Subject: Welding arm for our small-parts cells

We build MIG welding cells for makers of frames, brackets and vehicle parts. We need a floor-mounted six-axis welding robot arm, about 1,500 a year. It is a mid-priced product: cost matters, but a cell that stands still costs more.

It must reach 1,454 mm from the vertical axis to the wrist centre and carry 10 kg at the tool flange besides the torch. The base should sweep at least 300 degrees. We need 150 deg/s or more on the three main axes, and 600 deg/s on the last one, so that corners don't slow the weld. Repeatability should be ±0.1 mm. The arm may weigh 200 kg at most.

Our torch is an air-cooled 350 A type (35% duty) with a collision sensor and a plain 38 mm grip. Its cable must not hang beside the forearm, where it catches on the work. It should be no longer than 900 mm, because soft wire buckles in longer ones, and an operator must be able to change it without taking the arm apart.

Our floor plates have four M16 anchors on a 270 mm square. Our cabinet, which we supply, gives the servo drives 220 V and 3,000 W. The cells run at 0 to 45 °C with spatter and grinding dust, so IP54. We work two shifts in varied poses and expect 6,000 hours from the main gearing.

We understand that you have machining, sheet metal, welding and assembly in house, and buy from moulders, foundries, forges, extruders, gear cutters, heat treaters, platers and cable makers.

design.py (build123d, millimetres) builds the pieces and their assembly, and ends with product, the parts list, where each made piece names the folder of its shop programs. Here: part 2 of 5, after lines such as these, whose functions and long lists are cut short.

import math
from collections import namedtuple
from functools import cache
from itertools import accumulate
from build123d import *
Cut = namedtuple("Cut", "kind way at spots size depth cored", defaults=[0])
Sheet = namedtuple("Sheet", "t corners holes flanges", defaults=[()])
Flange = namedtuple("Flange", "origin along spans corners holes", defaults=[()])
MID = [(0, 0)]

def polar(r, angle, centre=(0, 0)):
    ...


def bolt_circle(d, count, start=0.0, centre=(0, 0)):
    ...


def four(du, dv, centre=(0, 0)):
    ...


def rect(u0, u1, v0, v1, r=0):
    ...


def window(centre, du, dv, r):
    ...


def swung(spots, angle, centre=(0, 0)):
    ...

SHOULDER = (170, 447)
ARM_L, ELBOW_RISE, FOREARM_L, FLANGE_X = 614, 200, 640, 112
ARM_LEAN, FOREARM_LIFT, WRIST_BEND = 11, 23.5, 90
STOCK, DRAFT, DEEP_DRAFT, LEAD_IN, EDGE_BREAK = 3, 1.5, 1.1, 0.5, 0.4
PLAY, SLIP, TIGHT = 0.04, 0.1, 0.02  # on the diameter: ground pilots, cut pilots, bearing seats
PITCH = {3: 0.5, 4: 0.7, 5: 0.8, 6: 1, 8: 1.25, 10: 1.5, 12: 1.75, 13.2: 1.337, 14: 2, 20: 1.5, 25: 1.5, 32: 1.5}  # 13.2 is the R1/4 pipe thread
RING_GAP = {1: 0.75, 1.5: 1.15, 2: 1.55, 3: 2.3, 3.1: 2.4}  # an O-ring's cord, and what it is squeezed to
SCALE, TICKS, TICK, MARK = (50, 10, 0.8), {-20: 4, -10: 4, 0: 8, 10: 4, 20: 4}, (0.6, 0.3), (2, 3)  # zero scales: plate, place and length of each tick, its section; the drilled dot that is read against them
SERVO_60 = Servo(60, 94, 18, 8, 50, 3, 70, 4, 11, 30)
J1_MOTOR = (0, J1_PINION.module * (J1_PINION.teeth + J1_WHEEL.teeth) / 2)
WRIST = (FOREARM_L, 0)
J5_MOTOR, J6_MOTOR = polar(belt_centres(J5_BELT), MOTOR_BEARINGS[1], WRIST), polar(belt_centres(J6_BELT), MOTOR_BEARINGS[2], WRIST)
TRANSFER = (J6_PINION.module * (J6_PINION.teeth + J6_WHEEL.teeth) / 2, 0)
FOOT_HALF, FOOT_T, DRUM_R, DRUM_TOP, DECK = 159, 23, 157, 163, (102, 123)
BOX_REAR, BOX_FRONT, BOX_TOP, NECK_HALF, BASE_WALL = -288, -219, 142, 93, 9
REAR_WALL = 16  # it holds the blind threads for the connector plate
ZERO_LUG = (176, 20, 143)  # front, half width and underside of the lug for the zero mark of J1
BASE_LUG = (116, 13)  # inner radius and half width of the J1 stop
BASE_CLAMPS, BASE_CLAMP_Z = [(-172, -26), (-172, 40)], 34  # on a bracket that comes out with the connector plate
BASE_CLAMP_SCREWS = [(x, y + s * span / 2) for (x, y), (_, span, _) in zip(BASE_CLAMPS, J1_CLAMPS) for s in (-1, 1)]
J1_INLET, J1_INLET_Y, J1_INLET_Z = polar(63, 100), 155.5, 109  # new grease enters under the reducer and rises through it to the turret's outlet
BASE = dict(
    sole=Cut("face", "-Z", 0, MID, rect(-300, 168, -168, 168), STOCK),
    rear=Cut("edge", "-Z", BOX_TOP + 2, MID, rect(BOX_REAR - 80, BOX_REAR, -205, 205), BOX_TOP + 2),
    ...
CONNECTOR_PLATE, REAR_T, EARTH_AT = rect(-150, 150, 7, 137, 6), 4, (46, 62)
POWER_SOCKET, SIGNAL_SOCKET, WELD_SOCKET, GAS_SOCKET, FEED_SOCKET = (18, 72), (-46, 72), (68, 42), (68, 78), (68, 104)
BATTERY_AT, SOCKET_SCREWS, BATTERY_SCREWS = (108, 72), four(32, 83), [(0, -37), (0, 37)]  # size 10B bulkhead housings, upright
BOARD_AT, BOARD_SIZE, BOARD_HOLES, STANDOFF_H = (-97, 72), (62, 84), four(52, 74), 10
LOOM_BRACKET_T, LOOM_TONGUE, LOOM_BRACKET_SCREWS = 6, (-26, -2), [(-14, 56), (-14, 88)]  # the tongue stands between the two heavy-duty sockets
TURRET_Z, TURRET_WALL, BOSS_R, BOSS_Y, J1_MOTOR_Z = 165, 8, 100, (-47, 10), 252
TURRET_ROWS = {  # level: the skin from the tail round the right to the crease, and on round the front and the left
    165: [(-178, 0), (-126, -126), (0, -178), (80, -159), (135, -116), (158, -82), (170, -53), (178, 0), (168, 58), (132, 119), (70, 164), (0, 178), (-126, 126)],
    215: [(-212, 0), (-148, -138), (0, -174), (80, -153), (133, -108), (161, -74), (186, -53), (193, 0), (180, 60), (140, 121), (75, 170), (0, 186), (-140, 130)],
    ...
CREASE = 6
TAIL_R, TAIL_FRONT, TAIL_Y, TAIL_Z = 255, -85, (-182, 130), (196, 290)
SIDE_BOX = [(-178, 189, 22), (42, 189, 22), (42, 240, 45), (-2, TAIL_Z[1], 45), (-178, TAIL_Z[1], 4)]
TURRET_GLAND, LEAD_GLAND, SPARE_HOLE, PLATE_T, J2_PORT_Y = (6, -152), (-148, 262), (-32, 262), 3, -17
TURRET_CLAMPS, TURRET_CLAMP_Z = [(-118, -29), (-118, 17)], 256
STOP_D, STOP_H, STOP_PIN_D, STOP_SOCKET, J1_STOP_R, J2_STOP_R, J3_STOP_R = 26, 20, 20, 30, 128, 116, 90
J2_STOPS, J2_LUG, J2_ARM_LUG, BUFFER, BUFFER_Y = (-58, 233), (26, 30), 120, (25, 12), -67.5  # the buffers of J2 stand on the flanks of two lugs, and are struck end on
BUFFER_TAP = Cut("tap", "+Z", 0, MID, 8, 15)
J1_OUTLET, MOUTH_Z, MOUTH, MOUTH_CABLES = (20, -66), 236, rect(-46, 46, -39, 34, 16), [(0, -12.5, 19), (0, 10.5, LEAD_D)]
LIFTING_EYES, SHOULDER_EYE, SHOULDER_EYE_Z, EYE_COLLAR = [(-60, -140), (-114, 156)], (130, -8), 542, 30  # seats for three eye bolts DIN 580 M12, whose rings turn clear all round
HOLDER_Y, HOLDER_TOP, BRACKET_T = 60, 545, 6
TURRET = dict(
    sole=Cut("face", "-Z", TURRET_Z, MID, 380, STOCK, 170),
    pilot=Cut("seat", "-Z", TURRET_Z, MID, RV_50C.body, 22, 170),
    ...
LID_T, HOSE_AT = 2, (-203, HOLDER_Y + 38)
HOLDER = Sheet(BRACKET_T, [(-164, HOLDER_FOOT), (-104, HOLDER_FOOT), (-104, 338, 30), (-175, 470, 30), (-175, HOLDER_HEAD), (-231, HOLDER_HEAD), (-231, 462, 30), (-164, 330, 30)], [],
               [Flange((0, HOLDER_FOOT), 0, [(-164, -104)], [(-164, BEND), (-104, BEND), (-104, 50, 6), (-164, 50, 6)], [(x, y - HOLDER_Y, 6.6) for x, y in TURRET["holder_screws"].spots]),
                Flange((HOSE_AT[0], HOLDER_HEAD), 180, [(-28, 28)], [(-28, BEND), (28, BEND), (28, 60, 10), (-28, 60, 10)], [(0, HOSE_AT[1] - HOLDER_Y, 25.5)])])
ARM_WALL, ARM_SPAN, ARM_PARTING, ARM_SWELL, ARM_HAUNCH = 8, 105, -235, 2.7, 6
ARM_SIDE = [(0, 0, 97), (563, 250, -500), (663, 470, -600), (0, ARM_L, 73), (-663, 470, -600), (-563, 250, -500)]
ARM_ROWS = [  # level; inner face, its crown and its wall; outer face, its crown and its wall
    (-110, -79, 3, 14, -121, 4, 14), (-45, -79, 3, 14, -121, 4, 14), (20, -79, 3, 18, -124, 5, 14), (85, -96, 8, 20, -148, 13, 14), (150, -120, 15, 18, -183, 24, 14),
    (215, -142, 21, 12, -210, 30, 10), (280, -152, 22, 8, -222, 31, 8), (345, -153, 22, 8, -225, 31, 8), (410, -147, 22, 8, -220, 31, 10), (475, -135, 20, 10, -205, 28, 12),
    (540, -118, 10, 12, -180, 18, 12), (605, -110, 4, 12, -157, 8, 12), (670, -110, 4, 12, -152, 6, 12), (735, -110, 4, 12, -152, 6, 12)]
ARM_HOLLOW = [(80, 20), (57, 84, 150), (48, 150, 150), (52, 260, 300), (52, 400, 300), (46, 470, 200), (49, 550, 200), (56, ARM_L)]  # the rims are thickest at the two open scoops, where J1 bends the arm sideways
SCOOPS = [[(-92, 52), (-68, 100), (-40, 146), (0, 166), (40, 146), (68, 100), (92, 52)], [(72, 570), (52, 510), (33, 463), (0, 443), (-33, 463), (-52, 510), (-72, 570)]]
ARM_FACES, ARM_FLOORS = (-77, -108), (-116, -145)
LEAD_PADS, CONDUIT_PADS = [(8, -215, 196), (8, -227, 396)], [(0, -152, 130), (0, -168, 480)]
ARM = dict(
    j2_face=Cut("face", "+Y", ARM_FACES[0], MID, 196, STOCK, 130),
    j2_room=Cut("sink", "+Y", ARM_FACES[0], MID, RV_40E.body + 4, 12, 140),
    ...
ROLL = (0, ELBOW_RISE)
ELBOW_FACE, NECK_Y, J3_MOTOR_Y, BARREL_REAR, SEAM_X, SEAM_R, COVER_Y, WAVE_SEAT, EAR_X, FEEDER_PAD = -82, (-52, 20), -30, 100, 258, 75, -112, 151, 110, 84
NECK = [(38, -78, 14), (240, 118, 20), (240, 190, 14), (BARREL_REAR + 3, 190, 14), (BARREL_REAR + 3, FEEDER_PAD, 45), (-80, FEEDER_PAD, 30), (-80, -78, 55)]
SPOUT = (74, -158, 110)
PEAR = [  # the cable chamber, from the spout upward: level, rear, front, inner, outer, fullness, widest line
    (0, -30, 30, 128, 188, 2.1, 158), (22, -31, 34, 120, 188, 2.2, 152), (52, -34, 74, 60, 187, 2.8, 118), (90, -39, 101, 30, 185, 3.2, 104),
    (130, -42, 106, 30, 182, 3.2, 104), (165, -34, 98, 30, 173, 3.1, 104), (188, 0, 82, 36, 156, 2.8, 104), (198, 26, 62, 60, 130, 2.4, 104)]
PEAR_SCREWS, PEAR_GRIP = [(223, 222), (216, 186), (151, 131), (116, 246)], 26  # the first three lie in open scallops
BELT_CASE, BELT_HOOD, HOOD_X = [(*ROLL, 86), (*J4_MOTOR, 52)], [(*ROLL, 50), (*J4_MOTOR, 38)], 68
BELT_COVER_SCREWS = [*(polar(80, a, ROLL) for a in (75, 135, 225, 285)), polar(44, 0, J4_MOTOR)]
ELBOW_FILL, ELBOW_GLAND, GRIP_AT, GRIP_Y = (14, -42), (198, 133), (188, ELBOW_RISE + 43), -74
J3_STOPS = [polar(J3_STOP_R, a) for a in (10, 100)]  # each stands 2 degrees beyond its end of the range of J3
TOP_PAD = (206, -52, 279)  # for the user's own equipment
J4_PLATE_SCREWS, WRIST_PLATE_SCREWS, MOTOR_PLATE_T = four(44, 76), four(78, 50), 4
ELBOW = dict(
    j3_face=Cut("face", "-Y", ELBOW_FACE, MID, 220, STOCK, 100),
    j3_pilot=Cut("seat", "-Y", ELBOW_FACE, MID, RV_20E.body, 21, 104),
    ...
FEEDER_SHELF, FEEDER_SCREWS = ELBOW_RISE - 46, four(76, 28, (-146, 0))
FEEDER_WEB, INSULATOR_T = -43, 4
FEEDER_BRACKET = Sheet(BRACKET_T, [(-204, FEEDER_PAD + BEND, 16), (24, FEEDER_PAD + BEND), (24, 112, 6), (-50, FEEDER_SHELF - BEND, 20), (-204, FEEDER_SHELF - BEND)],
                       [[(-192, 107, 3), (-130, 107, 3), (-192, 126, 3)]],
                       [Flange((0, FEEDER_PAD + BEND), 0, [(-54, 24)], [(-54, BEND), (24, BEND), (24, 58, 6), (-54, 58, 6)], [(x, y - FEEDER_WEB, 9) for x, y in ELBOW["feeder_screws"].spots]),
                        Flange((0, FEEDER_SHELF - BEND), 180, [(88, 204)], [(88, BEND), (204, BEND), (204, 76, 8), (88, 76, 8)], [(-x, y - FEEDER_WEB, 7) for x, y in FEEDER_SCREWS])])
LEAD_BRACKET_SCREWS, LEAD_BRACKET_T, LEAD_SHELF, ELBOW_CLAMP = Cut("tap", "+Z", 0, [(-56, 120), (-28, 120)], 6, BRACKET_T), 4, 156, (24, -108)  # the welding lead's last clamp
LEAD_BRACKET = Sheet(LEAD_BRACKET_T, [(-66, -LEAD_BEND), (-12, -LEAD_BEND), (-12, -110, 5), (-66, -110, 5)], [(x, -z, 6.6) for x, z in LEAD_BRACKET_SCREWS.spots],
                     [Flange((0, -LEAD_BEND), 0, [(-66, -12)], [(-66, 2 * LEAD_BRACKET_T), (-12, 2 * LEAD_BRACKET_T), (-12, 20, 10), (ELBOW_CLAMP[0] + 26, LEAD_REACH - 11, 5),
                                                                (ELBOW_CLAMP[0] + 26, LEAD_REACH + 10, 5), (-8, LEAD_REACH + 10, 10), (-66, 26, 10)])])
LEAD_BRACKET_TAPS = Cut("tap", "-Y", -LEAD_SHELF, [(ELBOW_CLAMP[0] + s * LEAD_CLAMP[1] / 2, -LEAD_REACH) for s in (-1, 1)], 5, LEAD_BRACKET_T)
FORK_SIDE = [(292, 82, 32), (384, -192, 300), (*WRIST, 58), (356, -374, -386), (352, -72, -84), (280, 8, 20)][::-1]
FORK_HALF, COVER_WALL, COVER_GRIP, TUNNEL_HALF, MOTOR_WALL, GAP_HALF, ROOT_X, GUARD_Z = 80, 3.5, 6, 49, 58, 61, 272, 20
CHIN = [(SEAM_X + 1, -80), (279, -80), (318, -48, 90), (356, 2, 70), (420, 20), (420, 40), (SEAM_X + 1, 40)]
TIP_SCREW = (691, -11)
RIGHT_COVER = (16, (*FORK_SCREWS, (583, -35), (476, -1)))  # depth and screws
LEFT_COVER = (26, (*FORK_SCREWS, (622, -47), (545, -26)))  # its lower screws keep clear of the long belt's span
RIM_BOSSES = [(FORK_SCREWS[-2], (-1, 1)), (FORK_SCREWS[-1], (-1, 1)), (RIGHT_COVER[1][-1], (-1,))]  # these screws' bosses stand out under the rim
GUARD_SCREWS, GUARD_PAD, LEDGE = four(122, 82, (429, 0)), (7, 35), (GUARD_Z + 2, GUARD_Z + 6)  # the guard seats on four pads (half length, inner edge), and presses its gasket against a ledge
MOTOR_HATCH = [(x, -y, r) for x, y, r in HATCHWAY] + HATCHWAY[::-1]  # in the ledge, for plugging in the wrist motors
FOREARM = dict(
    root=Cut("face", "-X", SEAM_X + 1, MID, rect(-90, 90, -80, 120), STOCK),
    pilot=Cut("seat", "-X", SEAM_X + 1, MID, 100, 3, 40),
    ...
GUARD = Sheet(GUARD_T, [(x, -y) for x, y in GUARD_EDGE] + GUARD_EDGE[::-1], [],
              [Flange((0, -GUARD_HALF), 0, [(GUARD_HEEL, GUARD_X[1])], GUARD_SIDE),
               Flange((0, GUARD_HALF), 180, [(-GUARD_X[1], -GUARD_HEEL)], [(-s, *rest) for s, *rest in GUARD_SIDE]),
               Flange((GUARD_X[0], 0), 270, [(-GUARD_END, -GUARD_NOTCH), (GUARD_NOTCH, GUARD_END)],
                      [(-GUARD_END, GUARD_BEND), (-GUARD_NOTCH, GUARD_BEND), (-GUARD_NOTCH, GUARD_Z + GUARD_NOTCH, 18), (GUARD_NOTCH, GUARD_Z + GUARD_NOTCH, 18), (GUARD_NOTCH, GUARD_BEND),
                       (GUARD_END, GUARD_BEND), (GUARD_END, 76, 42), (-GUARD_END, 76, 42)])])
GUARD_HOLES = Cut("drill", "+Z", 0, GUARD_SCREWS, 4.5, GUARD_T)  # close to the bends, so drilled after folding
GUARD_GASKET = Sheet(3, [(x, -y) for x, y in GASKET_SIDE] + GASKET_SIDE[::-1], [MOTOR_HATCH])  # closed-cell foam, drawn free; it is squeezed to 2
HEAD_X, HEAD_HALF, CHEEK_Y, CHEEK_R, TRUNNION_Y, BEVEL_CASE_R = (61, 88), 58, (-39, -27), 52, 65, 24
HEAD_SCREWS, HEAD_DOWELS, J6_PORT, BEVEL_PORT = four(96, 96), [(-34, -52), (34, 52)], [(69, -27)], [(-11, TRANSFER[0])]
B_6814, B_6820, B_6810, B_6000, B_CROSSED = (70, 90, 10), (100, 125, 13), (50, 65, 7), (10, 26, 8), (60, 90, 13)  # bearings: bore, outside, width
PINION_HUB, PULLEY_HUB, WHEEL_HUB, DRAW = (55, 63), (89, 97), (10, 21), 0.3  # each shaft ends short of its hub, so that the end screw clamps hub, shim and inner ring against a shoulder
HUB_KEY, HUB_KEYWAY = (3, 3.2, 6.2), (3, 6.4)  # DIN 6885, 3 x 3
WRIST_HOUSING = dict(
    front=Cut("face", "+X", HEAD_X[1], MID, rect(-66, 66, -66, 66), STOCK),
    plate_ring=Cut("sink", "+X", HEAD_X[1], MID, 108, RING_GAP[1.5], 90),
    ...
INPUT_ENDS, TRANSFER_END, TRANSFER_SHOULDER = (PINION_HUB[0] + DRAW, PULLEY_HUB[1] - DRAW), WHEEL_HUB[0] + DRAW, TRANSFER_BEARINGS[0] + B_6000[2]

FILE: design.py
TRANSFER_CUTS = dict(bevel=Cut("tap", "-Z", TRANSFER_END, MID, 4, 10), keyway=Cut("face", "+X", HUB_KEY[1], MID, rect(-1.5, 1.5, WHEEL_HUB[0] - 2, WHEEL_HUB[1], 1.5), 2))
WRIST_BORE = 44
RACE_GAP = 0.5  # ring gear and retaining ring stand off flange and plate, so that their screws clamp the rings of the RB6013
GEAR_PILOT = (B_CROSSED[0] + TIGHT) / 2  # ground; it centres the ring gear on the end of the flange's bearing seat
RING_GEAR = [(WRIST_BORE / 2, 60, 1), (25, 60, 0.8), (25, 66, 0), (35.5, 66, 0.3), (35.5, 75, 0.3), (33, 75, 0), (33, 79, 0.3),
             (GEAR_PILOT, 79), (GEAR_PILOT, 77 - RACE_GAP, 0), (WRIST_BORE / 2, 77 - RACE_GAP)]
RING_GEAR_SCREWS = Cut("tap", "+Z", RING_GEAR[-1][1], bolt_circle(52, 6, 20), 3, 7)
FLANGE = [(WRIST_BORE / 2, 77), (30, 77), (30, 92, 0), (35, 92, 0.8), (35, 100, 0), (38, 100), (38, FLANGE_X), (WRIST_BORE / 2, FLANGE_X)]
FLANGE_CUTS = dict(heads=Cut("sink", "+Z", FLANGE_X, RING_GEAR_SCREWS.spots, 6, 11), screws=Cut("drill", "+Z", FLANGE_X - 11, RING_GEAR_SCREWS.spots, 3.4, 24),
                   tool=Cut("tap", "+Z", FLANGE_X, bolt_circle(62, 6), 4, 10), dowel=Cut("ream", "+Z", FLANGE_X, [polar(31, 40)], 4, 6),
                   mark=Cut("drill", "+Y", 38, [(0, 104)], *MARK))
RETAINER_SCREWS, TORCH_LEG_SCREWS = bolt_circle(99, 8, 22.5), [(-7, -38), (7, -38)]
BEARING_PLATE = dict(ring=Cut("sink", "+Z", 95, MID, 94, RING_GAP[1.5] - RACE_GAP), bearing=Cut("seat", "+Z", 94.35, MID, 90, 15.35), bore=Cut("sink", "+Z", 79, MID, 80, 4),
                     heads=Cut("sink", "+Z", 95, HEAD_SCREWS, 10, 4), screws=Cut("drill", "+Z", 91, HEAD_SCREWS, 5.5, 3), retainer=Cut("tap", "+Z", 95, RETAINER_SCREWS, 3, 7),
                     dowels=Cut("ream", "+Z", 95, HEAD_DOWELS, 4, 7))  # a round and a diamond pin place the plate; 0.04 of centre error leaves the ring gear 0.03 to 0.09 of backlash
RETAINER = [(39, 92), (45 - SLIP / 2, 92), (45 - SLIP / 2, 95 + RACE_GAP, 0), (54, 95 + RACE_GAP, 0.3), (54, 99), (39, 99)]
RETAINER_CUTS = dict(heads=Cut("sink", "+Z", 99, RETAINER_SCREWS, 6, 1.8), screws=Cut("drill", "+Z", 97.2, RETAINER_SCREWS, 3.4, 1.7))

# ---- Torch and its mount
MOUNT_X, TORCH_GRIP, TORCH_D = (FLANGE_X - 3, FLANGE_X + 10), (190, 220), 38
TORCH_RING = dict(pilot=Cut("seat", "-Z", MOUNT_X[0], MID, 76 + PLAY, 3), bore=Cut("sink", "-Z", FLANGE_X, MID, 46, 11), dowel=Cut("ream", "-Z", FLANGE_X, FLANGE_CUTS["dowel"].spots, 4, 10),
                  leg_heads=Cut("sink", "-Z", MOUNT_X[0], TORCH_LEG_SCREWS, 10, 8.5), leg=Cut("drill", "-Z", MOUNT_X[0] + 8.5, TORCH_LEG_SCREWS, 5.5, 4.5),
                  heads=Cut("sink", "+Z", MOUNT_X[1], FLANGE_CUTS["tool"].spots, 8, 5), screws=Cut("drill", "+Z", MOUNT_X[1] - 5, FLANGE_CUTS["tool"].spots, 4.5, 5))
TORCH_CLAMP_SCREWS = [(sum(TORCH_GRIP) / 2, s * 24) for s in (-1, 1)]
TORCH_BRACKET = dict(leg=Cut("tap", "-X", MOUNT_X[1], TORCH_LEG_SCREWS, 5, 13), clamp=Cut("tap", "+Z", -1, TORCH_CLAMP_SCREWS, 4, 10))
TORCH_CAP = dict(heads=Cut("sink", "+Z", 26, TORCH_CLAMP_SCREWS, 8, 17), screws=Cut("drill", "+Z", 9, TORCH_CLAMP_SCREWS, 4.5, 8))
NECK_KNEE, NECK_D, NECK_R, NOZZLE_TIP = 386, 18, 110, 140

# ---- Frames of the links
GROUND = Rot(0, 0, -90)
ARM_FRAME = GROUND * Pos(SHOULDER[0], 0, SHOULDER[1]) * Rot(0, -ARM_LEAN, 0)
ELBOW_FRAME = ARM_FRAME * Pos(0, 0, ARM_L) * Rot(0, ARM_LEAN - FOREARM_LIFT, 0)
FORE_FRAME = ELBOW_FRAME * Pos(0, 0, ELBOW_RISE)
WRIST_FRAME = FORE_FRAME * Pos(FOREARM_L, 0, 0) * Rot(0, WRIST_BEND, 0)
KNEE = Pos(NECK_KNEE, 0, 0) * Rot(0, FOREARM_LIFT, 0)
J1_SCALE = Pos(185, 0, 185) * Rot(0, 105, 0) * Rot(0, 0, 90)  # the face of its pad

# ---- Sketches and features that the pieces share
ADD, CUT, COMMON = Mode.ADD, Mode.SUBTRACT, Mode.INTERSECT
AXES = {"X": Vector(1, 0, 0), "Y": Vector(0, 1, 0), "Z": Vector(0, 0, 1)}


def toward(way):
    return AXES[way[1]] * (1 if way[0] == "+" else -1)


def across(axis, level):
    """The sketch plane across an axis; it counts in the other two axes, in their order."""
    return {"X": Plane.YZ.offset(level), "Y": Plane.XZ.offset(-level), "Z": Plane.XY.offset(level)}[axis]


def seat(way, level, spot=(0, 0), turn=0):
    """A place whose z looks along way."""
    plane = across(way[1], level)
    return Plane(plane.from_local_coords(spot), plane.x_dir, toward(way)).location * Rot(0, 0, turn)


def chain(bends):
    """The face inside arcs (start, middle, end) that straight lines join."""
    edges = []
    for (a, m, b), (c, _, _) in zip(bends, bends[1:] + bends[:1]):
        if (b - a).length > 1e-6:
            edges.append(Edge.make_three_point_arc(a, m, b))
        if (c - b).length > 1e-6:
            edges.append(Edge.make_line(b, c))
    return Face(Wire(edges))


def outline(corners):
    """A polygon of corners (u, v) or (u, v, radius)."""
    points, bends = [Vector(c[0], c[1]) for c in corners], []
    for k, p in enumerate(points):
        r = corners[k][2] if len(corners[k]) > 2 else 0
        a, b = (points[k - 1] - p).normalized(), (points[(k + 1) % len(points)] - p).normalized()
        half = math.radians(a.get_angle(b)) / 2
        bends.append((p + a * (r / math.tan(half)), p + (a + b).normalized() * (r / math.sin(half) - r), p + b * (r / math.tan(half))) if r else (p, p, p))
    return chain(bends)


def wrap(circles, inset=0.0):
    """The outline of a band laid anticlockwise round circles (u, v, radius); a negative radius is a hollow."""
    rounds = [(Vector(u, v), r - inset) for u, v, r in circles]
    normals = [math.degrees(math.atan2((q - p).Y, (q - p).X) - math.acos((r - s) / (q - p).length)) for (p, r), (q, s) in zip(rounds, rounds[1:] + rounds[:1])]
    bends = []
    for k, (p, r) in enumerate(rounds):
        turn = (normals[k] - normals[k - 1]) % 360 - 360 * (r < 0)
        bends.append(tuple(p + Vector(polar(r, normals[k - 1] + turn * f)) for f in (0, 0.5, 1)))
    return chain(bends)


def disc(d, centre=(0, 0)):
    return Face(Wire.make_circle(d / 2, Plane(origin=centre)))


def prism(axis, start, end, shape, mode=ADD, taper=0.0):
    face = across(axis, start) * (outline(shape) if isinstance(shape, list) else shape)
    onward = AXES[axis] * math.copysign(1, end - start)
    return extrude(-face if taper and face.normal_at().dot(onward) < 0 else face, abs(end - start), onward, taper=taper, mode=mode)


def drafted(axis, parting, ends, shape, angle=DRAFT, mode=ADD):
    """A prism that narrows from the mould's parting to each of its ends."""
    with BuildPart(mode=Mode.PRIVATE) as block:
        for end in ends:
            prism(axis, parting, end, shape, taper=angle)
    return add(block.part, mode=mode)


def rod(axis, start, end, d, centres=MID, mode=ADD):
    return extrude([across(axis, min(start, end)) * disc(d, c) for c in centres], abs(end - start), AXES[axis], mode=mode)


def blend(axis, sections, mode=ADD, ruled=False):
    return loft([across(axis, level) * (outline(s) if isinstance(s, list) else s) for level, s in sections], ruled=ruled, mode=mode)


def spun(axis, corners, centre=(0, 0), mode=ADD):
    """Corners (radius, level, fillet) revolved about an axis."""
    plane = across(axis, 0)
    origin = plane.from_local_coords(centre)
    return revolve(Plane(origin, plane.x_dir, plane.x_dir.cross(AXES[axis])) * outline(corners), Axis(origin, AXES[axis]), mode=mode)


def chamfered(profile):
    """The points of a turned profile (radius, z, chamfer); the chamfer is the usual lead-in if left out."""
    points, out = [Vector(c[0], c[1]) for c in profile], []
    for k, p in enumerate(points):
        size = profile[k][2] if len(profile[k]) > 2 else LEAD_IN
        out += [p + (q - p).normalized() * size for q in (points[k - 1], points[(k + 1) % len(points)])] if size else [p]
    return [(p.X, p.Y) for p in out]


def machine(*cuts):
    """Takes faces, seats and holes out of the part that is being built."""
    for cut in cuts:
        axis, out = cut.way[1], 1 if cut.way[0] == "+" else -1
        if cut.kind in ("face", "edge"):
            for spot in cut.spots:
                prism(axis, cut.at, cut.at + out * cut.depth, Pos(*spot) * outline(cut.size) if isinstance(cut.size, list) else disc(cut.size, spot), CUT)
            continue
        if cut.kind == "slot":
            shape = Pos(*cut.spots[0]) * outline(cut.size)
            prism(axis, cut.at, cut.at - out * cut.depth, shape, CUT)
            prism(axis, cut.at, cut.at - out * LEAD_IN, Face(shape.outer_wire().offset_2d(LEAD_IN)), CUT, 45)
            continue
        r = cut.size / 2
        if cut.kind == "seam":
            spun(axis, rect(r, r + STOCK, *sorted((cut.at, cut.at - out * cut.depth))), cut.spots[0], CUT)
            continue
        profile = [(0, 0), *([(r + LEAD_IN, 0), (r, -LEAD_IN)] if cut.kind in ("seat", "ream") else [(r, 0)]), (r, -cut.depth)]
        if cut.kind == "tap":
            core = r - PITCH[cut.size] / 2
            profile += [(core, -cut.depth), (core, -cut.depth - 2 * PITCH[cut.size])]
        tool = Solid.revolve(Plane.XZ * outline([*profile, (0, profile[-1][1])]), 360, Axis.Z)
        add([seat(cut.way, cut.at, spot) * tool for spot in cut.spots], mode=CUT)


def edges_at(part, axis, *levels):
    """The edges that lie in planes across an axis."""
    k = "XYZ".index(axis)
    return [e for e in part.edges() if any(all(abs(tuple(e @ t)[k] - level) < 1e-4 for t in (0, 0.4, 1)) for level in levels)]


# ---- Castings: each is a skin, less a room, then machined; the four aluminium links are heat treated to T6
@cache
def base_skin():
    lean = math.tan(math.radians(DRAFT))
    with BuildPart() as skin:
        spun("Z", [(0, 0), (DRUM_R + 12, 0), (DRUM_R + 12, FOOT_T), (DRUM_R, FOOT_T, 8), (DRUM_R - lean * (DRUM_TOP - FOOT_T), DRUM_TOP, 2),
                   (DRUM_R - 12, DRUM_TOP, 2), (DRUM_R - 14, DECK[1] - 4, 5), (92, DECK[1] - 4), (88, DECK[1]), (0, DECK[1])])
        prism("Z", -STOCK, FOOT_T, rect(-310, 180, -180, 180))
        prism("Z", 0, BOX_TOP, [(-310, -180), (BOX_FRONT + 3, -180), (BOX_FRONT + 3, -NECK_HALF, 6), (-100, -NECK_HALF), (-146, -30), (-146, 30), (-100, NECK_HALF),
                                (BOX_FRONT + 3, NECK_HALF, 6), (BOX_FRONT + 3, 180), (-310, 180)], taper=DRAFT)
        spun("Z", [(100, DECK[1] - 4), (DRUM_R - 14, DECK[1] - 4, 5), (DRUM_R - 12, DRUM_TOP), (100, DRUM_TOP)], mode=CUT)
        prism("Z", -STOCK, DRUM_TOP + 1, rect(BOX_REAR - 5, FOOT_HALF, -FOOT_HALF, FOOT_HALF, 12), COMMON, DRAFT)
        prism("Z", DECK[1] - 5, DRUM_TOP - 2, rect(BASE_LUG[0], DRUM_R - 7, -BASE_LUG[1], BASE_LUG[1], 4), taper=DRAFT)
        prism("Z", ZERO_LUG[2], DRUM_TOP - 2.5, rect(DRUM_R - 10, ZERO_LUG[0], -ZERO_LUG[1], ZERO_LUG[1], 3), taper=DRAFT)
    return skin.part


@cache
def base_room():
    inside = DRUM_R - BASE_WALL
    with BuildPart() as room:
        spun("Z", [(0, -20), (110, -20), (110, 18), (inside, 18, 6), (inside - 2, DECK[0] + 4, 10), (86, DECK[0] + 4), (80, DECK[0]), (45, DECK[0]), (45, 140), (0, 140)])
        prism("X", BOX_FRONT - 20, -100, rect(BASE_WALL + 3 - NECK_HALF, NECK_HALF - BASE_WALL - 3, 19, DECK[0] + 2, 8))
        prism("X", BOX_FRONT - 20, -DRUM_R - 4, rect(BASE_WALL + 2 - NECK_HALF, NECK_HALF - BASE_WALL - 2, 10, BOX_TOP - BASE_WALL, 8))
        prism("Y", BASE_WALL + 3 - FOOT_HALF, FOOT_HALF - BASE_WALL - 3, rect(BOX_REAR + REAR_WALL, BOX_FRONT - BASE_WALL, 10, BOX_TOP - BASE_WALL, 6))
        prism("X", BOX_REAR - 20, BOX_REAR + 20, rect(-130, 130, 24, 120, 8))
        prism("Z", J1_INLET_Z - 11, J1_INLET_Z, [(J1_INLET[0] + u, *rest) for u, *rest in ((-8, 53, 5), (8, 53, 5), (8, 110), (13, DRUM_R), (-13, DRUM_R), (-8, 110))], CUT)  # rib for the grease way
    return room.part


def make_base():
    with BuildPart() as base:
        add(base_skin())
        add(base_room(), mode=CUT)
        machine(*BASE.values())
    return base.part


def turret_bowl(wall=0.0):
    sections = []
    for level, row in TURRET_ROWS.items():
        ring = [Vector(x, y, level) for x, y in row]
        inward = [AXES["Z"].cross((ring[(k + 1) % len(ring)] - p).normalized() + (p - ring[k - 1]).normalized()) for k, p in enumerate(ring)]
        ring = [p + n * (2 * wall / n.length ** 2) for p, n in zip(ring, inward)]
        sections.append(Wire([Edge.make_spline(side, parameters=[0, *accumulate(steps)]) for side, steps in
                              ((ring[:CREASE + 1], (14, 14, 8, 7, 5, 4)), (ring[CREASE:] + ring[:1], (5, 6, 8, 9, 8, 14, 14)))]))
    return Solid.make_loft(sections)


def tail_plan(inset=0.0, right=TAIL_Y[0], left=TAIL_Y[1], front=TAIL_FRONT):
    with BuildSketch() as plan:
        Circle(TAIL_R - inset)
        add(outline(rect(-300, front - inset, right + inset, left - inset)), mode=COMMON)
        fillet([v for v in plan.vertices() if abs(v.Y) > 1], 8)
    return plan.face()


@cache
def turret_skin():
    with BuildPart() as tower:
        prism("Y", BOSS_Y[0] - STOCK, BOSS_Y[1] + STOCK, wrap([(*SHOULDER, BOSS_R), (84, 328, 12), (236, 362, 14)]))
        fillet(edges_at(tower, "Y", BOSS_Y[1] + STOCK), 6)
    with BuildPart() as skin:
        add(turret_bowl())
        prism("Y", -200, 200, [(-260, TAIL_Z[1]), (-4, TAIL_Z[1], 40), (122, 376), (240, 376), (240, 440), (-260, 440)], CUT)
        prism("X", 200, 300, [(-100, 376), (-36, 376), (-36, 422), (BOSS_Y[1], 422), (26, 392, 40), (62, 376), (200, 376), (200, 440), (-100, 440)], CUT)
        rod("Z", TURRET_Z - STOCK, TURRET_Z, 352)
        add(tower.part)
        for angle in J2_STOPS:
            prism("Y", -36, BUFFER_Y - 13.5, Pos(*SHOULDER) * Rot(0, 0, angle) * outline(window((J2_STOP_R, 0), *J2_LUG, 1.5)))
        prism("Z", TAIL_Z[1] + STOCK, TAIL_Z[0], tail_plan(right=TAIL_Y[0] + 1), taper=DEEP_DRAFT)
        prism("Y", TAIL_Y[0] - STOCK, -100, SIDE_BOX)
        prism("Z", SHOULDER_EYE_Z - 18, SHOULDER_EYE_Z + STOCK, disc(EYE_COLLAR + 1, SHOULDER_EYE), taper=DRAFT)
        prism("Z", TAIL_Z[1] + STOCK, TAIL_Z[1] - 34, disc(EYE_COLLAR + 1, LIFTING_EYES[1]), taper=2 * DRAFT)
        low, high = ((p.X, p.Z) for v in (-7, 7) for p in [(J1_SCALE * Pos(0, v)).position])
        blend("Z", [(z, rect(170, x, -half, half)) for (x, z), half in ((low, 27), (high, 27.5), ((high[0] + 1, 220), 28.5))], ruled=True)
        prism("Y", 165, 191, rect(-60, 50, 196, 286, 6))  # the casting rests on this pad while its right side is milled
    return skin.part


@cache
def turret_room():
    floor, roof = TURRET_Z + 10, TAIL_Z[1] - TURRET_WALL
    with BuildPart() as room:
        add(turret_bowl(TURRET_WALL))
        prism("Y", -200, 200, [(-260, floor), (300, floor), (300, 426), (TAIL_FRONT, 426), (TAIL_FRONT, roof - 4), (-260, roof - 4)], COMMON)
        prism("Z", roof, 430, rect(TAIL_FRONT - 10, 30, -200, -118, 6), CUT)
        prism("Z", TAIL_Z[0] + TURRET_WALL, roof - 4, tail_plan(TURRET_WALL, right=TAIL_Y[0] + 6))
        prism("Z", roof - 10, TAIL_Z[1] + 20, tail_plan(19, left=HOLDER_Y + 8))
        prism("Y", TAIL_Y[0] - 20, -120, [(-170, 197, 16), (33, 197, 16), (33, 244, 4), (-18, 244, 4), (-18, roof, 6), (-170, roof, 6)])
        rod("Y", TAIL_Y[0] - 21, TAIL_Y[0] + 14, 17, TURRET["side_screws"].spots, CUT)
        rod("Z", 244, TAIL_Z[1] + 30, 66, [TURRET_GLAND], CUT)
        rod("Z", TAIL_Z[1] - 32, TAIL_Z[1] + 30, 28, LIFTING_EYES, CUT)
        spun("Z", [(0, TURRET_Z), (115, TURRET_Z), (115, 194, 6), (99, 198, 6), (99, 223, 8), (54, 223, 4), (51, MOUTH_Z + STOCK, 3), (0, MOUTH_Z + STOCK)], mode=CUT)  # gear case
        spun("Z", [(0, TURRET_Z), (35, TURRET_Z), (35, 222), (60, 234), (0, 234)], J1_MOTOR, CUT)
        prism("Z", 230, J1_MOTOR_Z + STOCK, Pos(*J1_MOTOR) * outline(rect(-64, 64, -64, 95, 20)), CUT)
        prism("Z", floor - 1, TURRET_CLAMP_Z + STOCK, rect(-126, -110, -52, 40, 5), CUT)
        rod("Z", floor - 1, TURRET_Z + STOP_SOCKET + 7, 2 * STOP_PIN_D, TURRET["j1_stop"].spots, CUT)
        rod("Z", 220, 237, 26, [J1_OUTLET], CUT)
        prism("Y", BOSS_Y[0] - 2, BOSS_Y[0] + 14, [(74, floor - 1), (300, floor - 1), (300, 400), (74, 400)], CUT)  # web under the shoulder
        prism("Y", -70, BOSS_Y[1] + STOCK, [(60, 334), (100, 334), (130, 348), (300, 348), (300, 440), (60, 440)], CUT)
        spun("Z", [(0, TURRET_Z - 20), (87, TURRET_Z - 20), (87, 213, 4), (30, 213), (30, 245), (0, 245)])
        spun("Y", [(0, -70), (70, -70), (70, -12, 5), (32, -12, 3), (30, 30), (0, 30)], SHOULDER)
    return room.part

BUFFER_SEATS = [Pos(SHOULDER[0], BUFFER_Y, SHOULDER[1]) * Rot(0, -angle, 0) * Rot(turn, 0, 0) * Pos(J2_STOP_R, 0, J2_LUG[1] / 2) for angle, turn in zip(J2_STOPS, (0, 180))]


def make_turret():
    with BuildPart() as turret:
        add(turret_skin())
        add(turret_room(), mode=CUT)
        machine(*TURRET.values())
        with Locations(*BUFFER_SEATS):
            machine(BUFFER_TAP)
    return turret.part


def arm_band(inner=0.0, outer=0.0):
    """The bowed, crowned band that the arm is cut from, with its two faces moved inward; None moves a face by its wall, and the outer wall thickens toward the rims."""
    sections = []
    for z, yi, ci, wi, yo, co, wo in ARM_ROWS:
        faces = (yi - (wi if inner is None else inner), -ci), (yo + wo, co + ARM_HAUNCH * (wo - ARM_WALL)) if outer is None else (yo + outer, co)
        a, b = ([Vector(s * ARM_SPAN, y + crown * abs(s), z) for s in (-1, 0, 1)] for y, crown in faces)
        sections.append(Wire([Edge.make_spline(a), Edge.make_line(a[2], b[2]), Edge.make_spline(b[::-1]), Edge.make_line(b[0], a[0])]))
    return Solid.make_loft(sections)


@cache
def arm_skin():
    with BuildPart() as skin:
        prism("Y", ARM_PARTING, -60, wrap(ARM_SIDE, -ARM_SWELL), taper=DEEP_DRAFT)
        add(arm_band(), mode=COMMON)
        fillet([e for f in skin.faces() if abs(f.normal_at().Y) > 0.5 for e in f.edges()], 4)
        prism("Y", ARM_FLOORS[0] + 2, ARM_FACES[0] + STOCK, disc(192), taper=DRAFT)
        prism("Y", ARM_FLOORS[1] + 2, ARM_FACES[1] + STOCK, disc(144, (0, ARM_L)), taper=DRAFT)
        blend("Y", [(-140, rect(-17, 17, ARM_L - 130, ARM_L - 77, 3)), (-85, rect(-15, 15, ARM_L - 110, ARM_L - 79, 3))])  # J3 stop
        blend("Y", [(-125, rect(33, 57, 70, 130, 4)), (-84, rect(34, 56, 71, 122, 4))])
        blend("Y", [(y, Rot(0, 0, J2_ARM_LUG) * Pos(J2_STOP_R, 0) * outline(rect(*sides, 3))) for y, *sides in
                    ((-57, -12, 12, -15, 15), (-72, -12.5, 12.5, -15.5, 15.5), (-76, -22, 12.7, -15.7, 15.7), (-83, -24, 12.9, -15.9, 15.9), (-120, -26, 14, -39, 17))], ruled=True)  # J2 stop
        for x, y, z in LEAD_PADS:
            prism("Y", y + 18, y - STOCK, rect(x - 24, x + 24, z - 10, z + 10, 6), taper=2 * DRAFT)
    return skin.part


@cache
def arm_room():
    lower, upper = (Edge.make_spline([Vector(p) for p in scoop]) for scoop in SCOOPS)
    with BuildPart() as bridge:
        prism("Y", -270, -100, Face(Wire([lower, Edge.make_line(lower @ 1, upper @ 0), upper, Edge.make_line(upper @ 1, lower @ 0)])))
        add(arm_band(-90, None), mode=CUT)
    with BuildPart() as room:
        prism("Y", -250, -60, ARM_HOLLOW + [(-x, *rest) for x, *rest in ARM_HOLLOW[::-1]])
        rod("Y", -250, -60, 176)
        rod("Y", -250, -60, 128, [(0, ARM_L)])
        add(arm_band(None, -150), mode=COMMON)
        add(bridge.part, mode=CUT)
        rod("Y", ARM_FLOORS[0] - 2, -50, 186, mode=CUT)
        rod("Y", ARM_FLOORS[1] - 2, -50, 138, [(0, ARM_L)], CUT)
        for x, y, z in CONDUIT_PADS:
            prism("Y", y - STOCK, -100, rect(x - 30, x + 30, z - 8, z + 8, 6), CUT)
        spun("Y", [(0, ARM_FACES[0] - 12), (76, ARM_FACES[0] - 12, 3), (78, -55), (0, -55)])
        spun("Y", [(0, ARM_FACES[1] - 16), (57, ARM_FACES[1] - 16, 3), (59, -85), (0, -85)], (0, ARM_L))
    return room.part


def make_lower_arm():
    with BuildPart() as arm:
        add(arm_skin())
        add(arm_room(), mode=CUT)
        machine(*ARM.values())
    return arm.part


def pear_section(level, rear, front, inner, outer, fullness, widest):
    """Four quarters that run from the widest line to the crown; fullness 2 is an ellipse."""
    middle, pull = (rear + front) / 2, (8 * 0.5 ** (1 / fullness) - 4) / 3
    quarters = [[(x, -widest), (x, -widest - pull * (y - widest)), (middle + pull * (x - middle), -y), (middle, -y)][::way] for x, y, way in
                ((front, outer, 1), (rear, outer, -1), (rear, inner, 1), (front, inner, -1))]
    return Wire([Edge.make_bezier(*[Vector(x, y, level) for x, y in quarter]) for quarter in quarters])


@cache
def pear(wall=0.0):
    """The cable chamber on the elbow's right: housing and side cover are both cut from it."""
    rows = PEAR if not wall else [(s + lift, a + wall, b - wall, c + wall, d - wall, n, m) for (s, a, b, c, d, n, m), lift in zip(PEAR, (12, 6, 4, 0, 0, -2, -4, -5))]
    return Pos(SPOUT[0], 0, SPOUT[2]) * Rot(0, FOREARM_LIFT, 0) * Solid.make_loft([pear_section(*row) for row in rows])


@cache
def elbow_skin():
    rear = BARREL_REAR - STOCK
    with BuildPart() as chamber:
        add(pear())
        blend("Y", [(-20, rect(90, 226, 108, 240, 24)), (COVER_Y - 5, rect(90, 165, 126, 225, 24))])
        prism("Z", 90, 300, rect(rear, 260, COVER_Y - STOCK, 0), COMMON)
    with BuildPart() as skin:
        drafted("Y", 0, NECK_Y, NECK, DEEP_DRAFT)
        fillet(edges_at(skin, "Y", NECK_Y[0]), 12)
        fillet(edges_at(skin, "Y", NECK_Y[1]), 3)
        spun("Y", [(0, ELBOW_FACE - STOCK), (74, ELBOW_FACE - STOCK), (76, -38), (0, -38)])
        for stop in J3_STOPS:
            blend("Y", [(ELBOW_FACE - STOCK, wrap([(*stop, 16), (stop[0] * 0.75, stop[1] * 0.75, 18)])), (-45, wrap([(*stop, 18), (stop[0] * 0.75, stop[1] * 0.75, 22)]))])
        spun("X", [(0, rear), (86, rear), (84, 190, 150), (SEAM_R, 244, 20), (SEAM_R, SEAM_X + 2), (0, SEAM_X + 2)], ROLL)
        prism("X", rear, EAR_X + STOCK, wrap(BELT_CASE, -1))
        add(chamber.part)
        prism("Y", 0, 59, disc(35, ELBOW_GLAND), taper=DRAFT)
        prism("Z", FEEDER_PAD - 2, FEEDER_PAD + STOCK, rect(-56, 26, -42, 18, 8), taper=45)  # its flanks slope, so that facing leaves no square edge
        prism("Z", TOP_PAD[2] - 36, TOP_PAD[2], window(TOP_PAD[:2], 22, 38, 5), taper=2 * DRAFT)
    return skin.part


@cache
def elbow_room():
    with BuildPart() as chamber:
        prism("Y", COVER_Y - 20, -60, [(BARREL_REAR + 10, 146, 10), (192, 146, 30), (218, 204, 50), (214, 266, 36), (BARREL_REAR + 10, 268, 10)])
        blend("Y", [(-72, rect(146, 186, 140, 168, 10)), (-40, rect(166, 206, 120, 152, 10)), (8, rect(166, 212, 112, 146, 10))], ruled=True)
        rod("X", 90, 170, 162, [ROLL], CUT)
        rod("Y", COVER_Y - 21, -58, 17, PEAR_SCREWS, CUT)
        prism("Y", GRIP_Y, -58, rect(160, 230, GRIP_AT[1] - 14, 290), CUT)  # web for the wrist loom's grip
    with BuildPart() as room:
        prism("Y", NECK_Y[0] + 9, 40, [(34, -68, 8), (208, 101, 6), (110, 101, 6), (78, 66, 30), (-70, 66, 22), (-70, -68, 46)])
        rod("Y", -60, J3_MOTOR_Y + STOCK, 110, mode=CUT)
        prism("Y", -60, -31, rect(ELBOW_FILL[0] - 11, ELBOW_FILL[0] + 11, -80, -45), CUT)
        prism("Y", -60, 12, swung(four(7, 160, (92, 0)), 30), CUT)  # rib
        spun("Y", [(0, -100), (55, -100), (55, -55, 4), (20, -50), (20, 0), (0, 0)])
        spun("X", [(0, 80), (71, 80), (71, WAVE_SEAT - STOCK), (54.5, WAVE_SEAT - STOCK), (54.5, 170), (76, 170, 5), (71, 224, 5), (59, 224), (59, 280), (0, 280)], ROLL)
        add(chamber.part)
    return room.part


def make_elbow_housing():
    with BuildPart() as elbow:
        add(elbow_skin())
        add(elbow_room(), mode=CUT)
        machine(*ELBOW.values())
    return elbow.part


SPOUT_SEAT = Pos(*SPOUT) * Rot(0, FOREARM_LIFT, 0) * Rot(180, 0, 0)
SPOUT_THREAD = Cut("tap", "+Z", 0, MID, 32, 17)  # M32 x 1.5 for the conduit gland
SIDE_COVER = dict(seat=Cut("face", "+Y", COVER_Y, MID, rect(50, 240, 110, 286), 2), screws=Cut("drill", "+Y", COVER_Y, PEAR_SCREWS, 5.5, PEAR_GRIP + 2),
                  heads=Cut("sink", "-Y", COVER_Y - 76, PEAR_SCREWS, 12, 76 - PEAR_GRIP), pry_notch=Cut("sink", "+Y", COVER_Y, [(228, 204)], 8, 12))


@cache
def side_cover_skin():
    with BuildPart() as skin:
        add(pear())
        prism("Y", COVER_Y + 2, 0, rect(0, 300, 50, 320), CUT)
    return skin.part


@cache
def side_cover_room():
    with BuildPart() as room:
        add(pear(5))
        prism("Z", 50, 320, [(0, COVER_Y - 5), (BARREL_REAR + 10, COVER_Y - 5), (BARREL_REAR + 10, COVER_Y + 12), (300, COVER_Y + 12), (300, 0), (0, 0)], CUT)
        rod("Y", -200, -90, 19, PEAR_SCREWS, CUT)
        prism("Y", -200, -90, wrap([(*spot, 3) for spot in PEAR_SCREWS[:2]]), CUT)  # pad behind the pry notch
    return room.part


def make_side_cover():
    with BuildPart() as cover:
        add(side_cover_skin())
        add(side_cover_room(), mode=CUT)
        machine(*SIDE_COVER.values())
        with Locations(SPOUT_SEAT):
            machine(SPOUT_THREAD)
    return cover.part


BELT_COVER = dict(seat=Cut("face", "+X", BARREL_REAR, MID, rect(-120, 182, 104, 296), 2), screws=Cut("drill", "+X", BARREL_REAR, BELT_COVER_SCREWS, 4.5, 5),
                  seal=Cut("seat", "+X", HOOD_X + 10, [ROLL], 45, 7, 30), liner=Cut("sink", "+X", HOOD_X + 4, [ROLL], 38, 4.4))


@cache
def belt_cover_skin():
    with BuildPart() as skin:
        blend("X", [(BARREL_REAR - 5, wrap(BELT_HOOD)), (HOOD_X, wrap(BELT_HOOD, 2))])
        fillet(edges_at(skin, "X", HOOD_X), 6)
        blend("X", [(BARREL_REAR + 2, wrap(BELT_CASE)), (BARREL_REAR - 5, wrap(BELT_CASE, 0.5))])
    return skin.part


@cache
def belt_cover_room():
    with BuildPart() as room:
        blend("X", [(BARREL_REAR + 3, wrap(BELT_HOOD, 3.4)), (HOOD_X + 4, wrap(BELT_HOOD, 5.7))])
        fillet(edges_at(room, "X", HOOD_X + 4), 2)
        spun("X", [(19, HOOD_X), (27.5, HOOD_X), (27, HOOD_X + 10), (20, HOOD_X + 10)], ROLL, CUT)  # boss for the seal
    return room.part


def make_belt_cover():
    with BuildPart() as cover:
        add(belt_cover_skin())
        add(belt_cover_room(), mode=CUT)
        machine(*BELT_COVER.values())
    return cover.part


@cache
def forearm_skin():
    with BuildPart() as chin:
        spun("X", [(0, SEAM_X - 2), (SEAM_R, SEAM_X - 2), (SEAM_R, 275), (SEAM_R + 3, 430), (0, 430)])
        prism("Y", -90, 90, [(SEAM_X - 2, -80), *CHIN[1:-2], (420, 80), (SEAM_X - 2, 80)], COMMON)
    with BuildPart() as skin:
        drafted("Y", 0, (-FORK_HALF - STOCK, FORK_HALF + STOCK), wrap(FORK_SIDE, -FORK_HALF * math.tan(math.radians(DEEP_DRAFT))), DEEP_DRAFT)
        add(chin.part)
        for spot, sides in RIM_BOSSES:
            drafted("Y", 0, [side * (FORK_HALF + STOCK) for side in sides], disc(20, spot), DEEP_DRAFT)
        prism("Z", -90, 130, [(720, -GAP_HALF), (720, 66.5), (606, 66.5), (600, GAP_HALF), (520, GAP_HALF, 10), (500, 40, 20), (476, 0, 45), (500, -40, 20), (520, -GAP_HALF, 10)], CUT)
        spun("Y", [(0, -GAP_HALF - 1), (56, -GAP_HALF - 1), (55, -41, 3), (0, -41)], WRIST)
    return skin.part


@cache
def forearm_room():
    with BuildPart() as sides:
        prism("Y", -100, 100, wrap(FORK_SIDE, 6))
        prism("Z", -90, 130, [(250, -MOTOR_WALL - 2), (496, -MOTOR_WALL - 2), (512, -69), (720, -69), (720, 75), (600, 75), (594, 69), (512, 69), (496, MOTOR_WALL + 2), (250, MOTOR_WALL + 2)], CUT)
        for side, (_, spots) in ((-1, RIGHT_COVER), (1, LEFT_COVER)):
            rod("Y", 0, side * 101, 13, [spot for spot in spots if spot != TIP_SCREW], CUT)
        rod("Y", -101, 101, 9.6, [TIP_SCREW], CUT)
    with BuildPart() as room:
        prism("X", ROOT_X, 530, [(-TUNNEL_HALF, -60, 44), (TUNNEL_HALF, -60, 44), (TUNNEL_HALF, LEDGE[0]), (-TUNNEL_HALF, LEDGE[0])])
        prism("Y", -TUNNEL_HALF, TUNNEL_HALF, rect(380, 530, -60, LEDGE[0]))
        prism("Y", -TUNNEL_HALF, TUNNEL_HALF, [(ROOT_X, LEDGE[1]), (469, LEDGE[1]), (469, 88, 6), (400, 101, 200), (ROOT_X, 108, 22)])
        prism("Z", *LEDGE, MOTOR_HATCH)
        for x, y in GUARD_SCREWS:
            prism("Z", GUARD_Z, GUARD_Z + 16, rect(x - GUARD_PAD[0], x + GUARD_PAD[0], *sorted(math.copysign(v, y) for v in (GUARD_PAD[1], MOTOR_WALL)), 5), CUT)
        for (x, z), side in ((J5_MOTOR, -1), (J6_MOTOR, 1)):
            prism("Y", -70, 70, rect(x - 34, x + 34, max(z - 31.5, LEDGE[1]), z + 31.5, 5))
            prism("Y", -side * 56, side * 70, rect(*sorted((x, x + side * 49.5)), z - 18.5, z + 18.5, 10))
        add(sides.part)
        rod("X", SEAM_X - 20, ROOT_X + 1, 30)
        rod("Y", -75, -30, 68, [WRIST])
        rod("Y", 55, 80, 57, [WRIST])
    return room.part


def make_forearm():
    with BuildPart() as forearm:
        add(forearm_skin())
        add(forearm_room(), mode=CUT)
        machine(*FOREARM.values())
    return forearm.part


def fork_cover_cuts(depth, spots):
    return dict(seat=Cut("face", "-Z", 0, MID, rect(250, 708, -68, 124), 1.5), screws=Cut("drill", "-Z", 0, spots, 4.5, COVER_GRIP), heads=Cut("sink", "+Z", depth, spots, 8, depth - COVER_GRIP))


@cache
def fork_cover_skin(depth):
    with BuildPart() as skin:
        prism("Z", -1.5, depth, wrap(FORK_SIDE), taper=64 / depth)
        fillet(edges_at(skin, "Z", depth), 9)
    return skin.part


@cache
def fork_cover_room(depth, spots):
    with BuildPart() as room:
        prism("Z", -2.5, depth - COVER_WALL, wrap(FORK_SIDE, COVER_WALL + 0.5), taper=64 / depth)
        fillet(edges_at(room, "Z", depth - COVER_WALL), 5)
        with Locations(*[(u, v, depth / 2 - 2) for u, v in spots]):
            Cone(6, 7, depth + 2, mode=CUT)
    return room.part


def fork_cover(depth, spots):
    with BuildPart() as cover:
        add(fork_cover_skin(depth))
        add(fork_cover_room(depth, spots), mode=CUT)
        machine(*fork_cover_cuts(depth, spots).values())
    return cover.part


def make_right_fork_cover():
    return fork_cover(*RIGHT_COVER)


def make_left_fork_cover():
    upright = fork_cover(*LEFT_COVER)
    with BuildPart() as cover:
        mirror(upright, Plane.XY)
    return cover.part


@cache
def wrist_skin():
    """It parts on z = 0, and its flat sides fall away from there."""
    def head(half, r):
        return [(-half, -half, r), (half, -half, r), (half + 1.2, 0), (half, half, r), (-half, half, r), (-half - 1.2, 0)]

    back, front, outer, r = HEAD_X[0] - 1, HEAD_X[1] + STOCK, CHEEK_Y[0] - STOCK, BEVEL_CASE_R
    with BuildPart() as cheek:
        prism("Y", outer, CHEEK_Y[1], wrap([(0, 0, CHEEK_R), (63, -39, 4), (63, 39, 4)]))
        prism("X", -60, 70, [(outer, 0), (outer + 1.2, -60), (0, -60), (0, 60), (outer + 1.2, 60)], COMMON)
    with BuildPart() as skin:
        blend("X", [(back, head(55, 44)), (back + 5, head(57.5, 40)), (back + 12, head(HEAD_HALF, 14)), (front, head(HEAD_HALF, 14))], ruled=True)
        prism("Y", -70, 70, [(back, 0), (back + 1.2, -60), (front - 1.2, -60), (front, 0), (front - 1.2, 60), (back + 1.2, 60)], COMMON)
        add(cheek.part)
        spun("X", [(0, -r), (r, -r, 2), (r, 24, 6), (18, 33, 6), (16, 64), (0, 64)], TRANSFER)
        for side in (-1, 1):
            blend("Z", [(0, rect(-8, 66, 29.5, 44.5)), (side * 19, rect(14, 66, 30, 44)), (side * 40, rect(64, 66, 30.5, 43.5))], ruled=True)  # rib
        spun("Y", [(0, TRANSFER[0]), (r - 0.5, TRANSFER[0]), (r - 0.5, TRUNNION_Y + STOCK), (0, TRUNNION_Y + STOCK)])
        drafted("Z", 0, (-r - 5.5, r + 5.5), disc(14, BEVEL_PORT[0]))
    return skin.part


@cache
def wrist_room():
    with BuildPart() as room:
        spun("X", [(0, 50), (24, 50), (24, 68), (49, 68, 3), (49, 110), (0, 110)])
        spun("X", [(0, -40), (17, -40), (17, 14, 3), (0, 14)], TRANSFER)
        rod("Y", TRANSFER[0], 80, 24)
    return room.part


def make_wrist_housing():
    with BuildPart() as housing:
        add(wrist_skin())
        add(wrist_room(), mode=CUT)
        machine(*WRIST_HOUSING.values())
    return housing.part


# ---- Sheet metal
def blank(corners, holes):
    with BuildSketch() as flat:
        add(outline(corners) if isinstance(corners, list) else corners)
        for hole in holes:
            add(outline(hole) if isinstance(hole, list) else disc(hole[2], hole[:2]), mode=CUT)
    return flat.face()


def folded(sheet, *cuts):
    """The sheet lies under z = 0; its bends have an inner radius of one thickness."""
    t = sheet.t
    with BuildPart() as piece:
        prism("Z", -t, 0, blank(sheet.corners, sheet.holes))
        for flange in sheet.flanges:
            with BuildPart(mode=Mode.PRIVATE) as wing:
                prism("Y", -2 * t, -t, blank(flange.corners, flange.holes).mirror(Plane.XZ))
                for start, end in flange.spans:
                    prism("X", start, end, [(0, 0), (-2 * t, 0, 2 * t), (-2 * t, -2 * t), (-t, -2 * t), (-t, -t, t), (0, -t)])
            add(Pos(*flange.origin) * Rot(0, 0, flange.along) * wing.part)
        machine(*cuts)
    return piece.part


def clearance(cut, d):
    return [(*spot, d) for spot in cut.spots]


def around(centres, spots):
    return [(c[0] + u, c[1] + v) for c in centres for u, v in spots]


HATCH = Sheet(2, disc(254), clearance(BASE["hatch_screws"], 4.5))
REAR_PLATE = Sheet(REAR_T, CONNECTOR_PLATE, [*clearance(BASE["plate_screws"], 5.5), window(POWER_SOCKET, 35, 66, 3), window(SIGNAL_SOCKET, 35, 66, 3), window(BATTERY_AT, 37, 59, 3),
                                            (*WELD_SOCKET, 20.5), (*GAS_SOCKET, 14.5), (*FEED_SOCKET, 14.5)])
REAR_PLATE_CUTS = dict(sockets=Cut("tap", "-Z", -REAR_T, around([POWER_SOCKET, SIGNAL_SOCKET], SOCKET_SCREWS) + around([BATTERY_AT], BATTERY_SCREWS), 4, REAR_T),
                       board=Cut("tap", "+Z", 0, around([BOARD_AT], BOARD_HOLES), 3, REAR_T), earth=Cut("tap", "+Z", 0, [EARTH_AT], 4, REAR_T),
                       bracket=Cut("tap", "+Z", 0, LOOM_BRACKET_SCREWS, 5, REAR_T))
LOOM_HEEL = BOX_REAR + 2 * LOOM_BRACKET_T
LOOM_BRACKET = Sheet(LOOM_BRACKET_T, [(LOOM_HEEL, -LOOM_TONGUE[1]), (-254, -LOOM_TONGUE[1], 20), (-184, -65, 10), (-162, -65, 5), (-162, 49, 5), (-184, 49, 10), (-254, -LOOM_TONGUE[0], 20), (LOOM_HEEL, -LOOM_TONGUE[0])], [],
                     [Flange((LOOM_HEEL, 0), 270, [LOOM_TONGUE], [(LOOM_TONGUE[0], 2 * LOOM_BRACKET_T), (LOOM_TONGUE[1], 2 * LOOM_BRACKET_T), (LOOM_TONGUE[1], 72, 5), (LOOM_TONGUE[0], 72, 5)],
                             [(y, z - BASE_CLAMP_Z + LOOM_BRACKET_T, 6) for y, z in LOOM_BRACKET_SCREWS])])  # drawn upside down
LOOM_BRACKET_TAPS = Cut("tap", "-Z", -LOOM_BRACKET_T, [(x, -y) for x, y in BASE_CLAMP_SCREWS], 5, LOOM_BRACKET_T)
LID = Sheet(LID_T, tail_plan(2), clearance(TURRET["lid_screws"], 5.5) + clearance(TURRET["holder_screws"], 6.6))
DIAPHRAGM = Sheet(3, MOUTH, [*clearance(TURRET["mouth_screws"], 4.5), *MOUTH_CABLES])  # it closes the cable tube round the two bundles, which can twist in it
DIAPHRAGM_RING = Sheet(2, MOUTH, [*clearance(TURRET["mouth_screws"], 4.5), (0, 0, 58)])
GLAND_PLATE = Sheet(PLATE_T, SIDE_BOX, [*clearance(TURRET["side_screws"], 5.5), (*LEAD_GLAND, 32.5), (*SPARE_HOLE, 14)])
ROLL_MOTOR_PLATE = Sheet(MOTOR_PLATE_T, rect(-30, 30, -45, 45, 5), [(0, 0, SERVO_60.pilot + 0.3), *[window(s, 7, 4.5, 2.25) for s in J4_PLATE_SCREWS]])
WRIST_MOTOR_PLATE = Sheet(MOTOR_PLATE_T, rect(-49, 49, -30.5, 30.5, 7), [(0, 0, SERVO_60.pilot + 0.3), *[window(s, 7, 4.5, 2.25) for s in WRIST_PLATE_SCREWS]])
MOTOR_PLATE_TAPS = Cut("tap", "+Z", 0, bolt_circle(SERVO_60.pcd, 4, 45), SERVO_60.screw, MOTOR_PLATE_T)
INSULATOR = Sheet(INSULATOR_T, rect(-202, -90, -30, 30, 6), [(*spot, 7) for spot in FEEDER_SCREWS])


def make_base_hatch():
    return folded(HATCH)


def make_connector_plate():
    return folded(REAR_PLATE, *REAR_PLATE_CUTS.values())


def make_loom_bracket():
    return folded(LOOM_BRACKET, LOOM_BRACKET_TAPS)


def make_turret_lid():
    return folded(LID)


def make_diaphragm():
    return folded(DIAPHRAGM)


def make_diaphragm_ring():
    return folded(DIAPHRAGM_RING)


def make_gland_plate():
    return folded(GLAND_PLATE)


def make_conduit_holder():
    return folded(HOLDER)


def make_feeder_bracket():
    return folded(FEEDER_BRACKET, LEAD_BRACKET_SCREWS)


def make_lead_bracket():
    return folded(LEAD_BRACKET, LEAD_BRACKET_TAPS)


def make_feeder_insulator():
    return folded(INSULATOR)


def make_roll_motor_plate():
    return folded(ROLL_MOTOR_PLATE, MOTOR_PLATE_TAPS)


def make_wrist_motor_plate():
    return folded(WRIST_MOTOR_PLATE, MOTOR_PLATE_TAPS)


def make_cable_guard():
    return folded(GUARD, GUARD_HOLES)


def make_guard_gasket():
    return folded(GUARD_GASKET)


SCALE_RADII = {"J2": ARM_SIDE[0][2], "J4": SEAM_R, "J5": 58}


def make_flat_scale():
    """Its back lies on z = 0, and its ticks run out at the edge toward -y."""
    length, width, t = SCALE
    with BuildPart() as plate:
        prism("Z", 0, t, four(length, width))
        for place, reach in TICKS.items():
            prism("Z", t - TICK[1], t, four(TICK[0], reach, (place, (reach - width) / 2)), CUT)
    return plate.part


def make_rolled_scale(r):
    """The same, rolled to a rim whose axis runs along y, r below."""
    length, width, t = SCALE
    per_mm = math.degrees(1 / (r + t / 2))
    with BuildPart() as plate:
        prism("Y", -width / 2, width / 2, chain([tuple(Vector(polar(radius, 90 + k * per_mm * length / 2, (0, -r))) for k in (-side, 0, side)) for radius, side in ((r + t, 1), (r, -1))]))
        for place, reach in TICKS.items():
            prism("Y", -width / 2, reach - width / 2, swung(four(TICK[0], 2 * TICK[1], (0, r + t)), place * per_mm, (0, -r)), CUT)
    return plate.part


def make_encoder_board():
    with BuildPart() as board:
        prism("Z", 0, 1.6, four(*BOARD_SIZE))
        machine(Cut("drill", "+Z", 1.6, BOARD_HOLES, 3.2, 1.6))
    return board.part


# ---- Turned and milled pieces
def flank(module, teeth, shift, backlash, radii):
    """Half the angle of an involute tooth of 20 degrees, in degrees, at each radius."""
    pressure = math.radians(20)
    base = module * teeth / 2 * math.cos(pressure)
    half = (math.pi / 2 + 2 * shift * math.tan(pressure) - backlash / module) / teeth + math.tan(pressure) - pressure
    return [math.degrees(half - math.tan(a) + a) for a in (math.acos(min(base / r, 1)) for r in radii)]
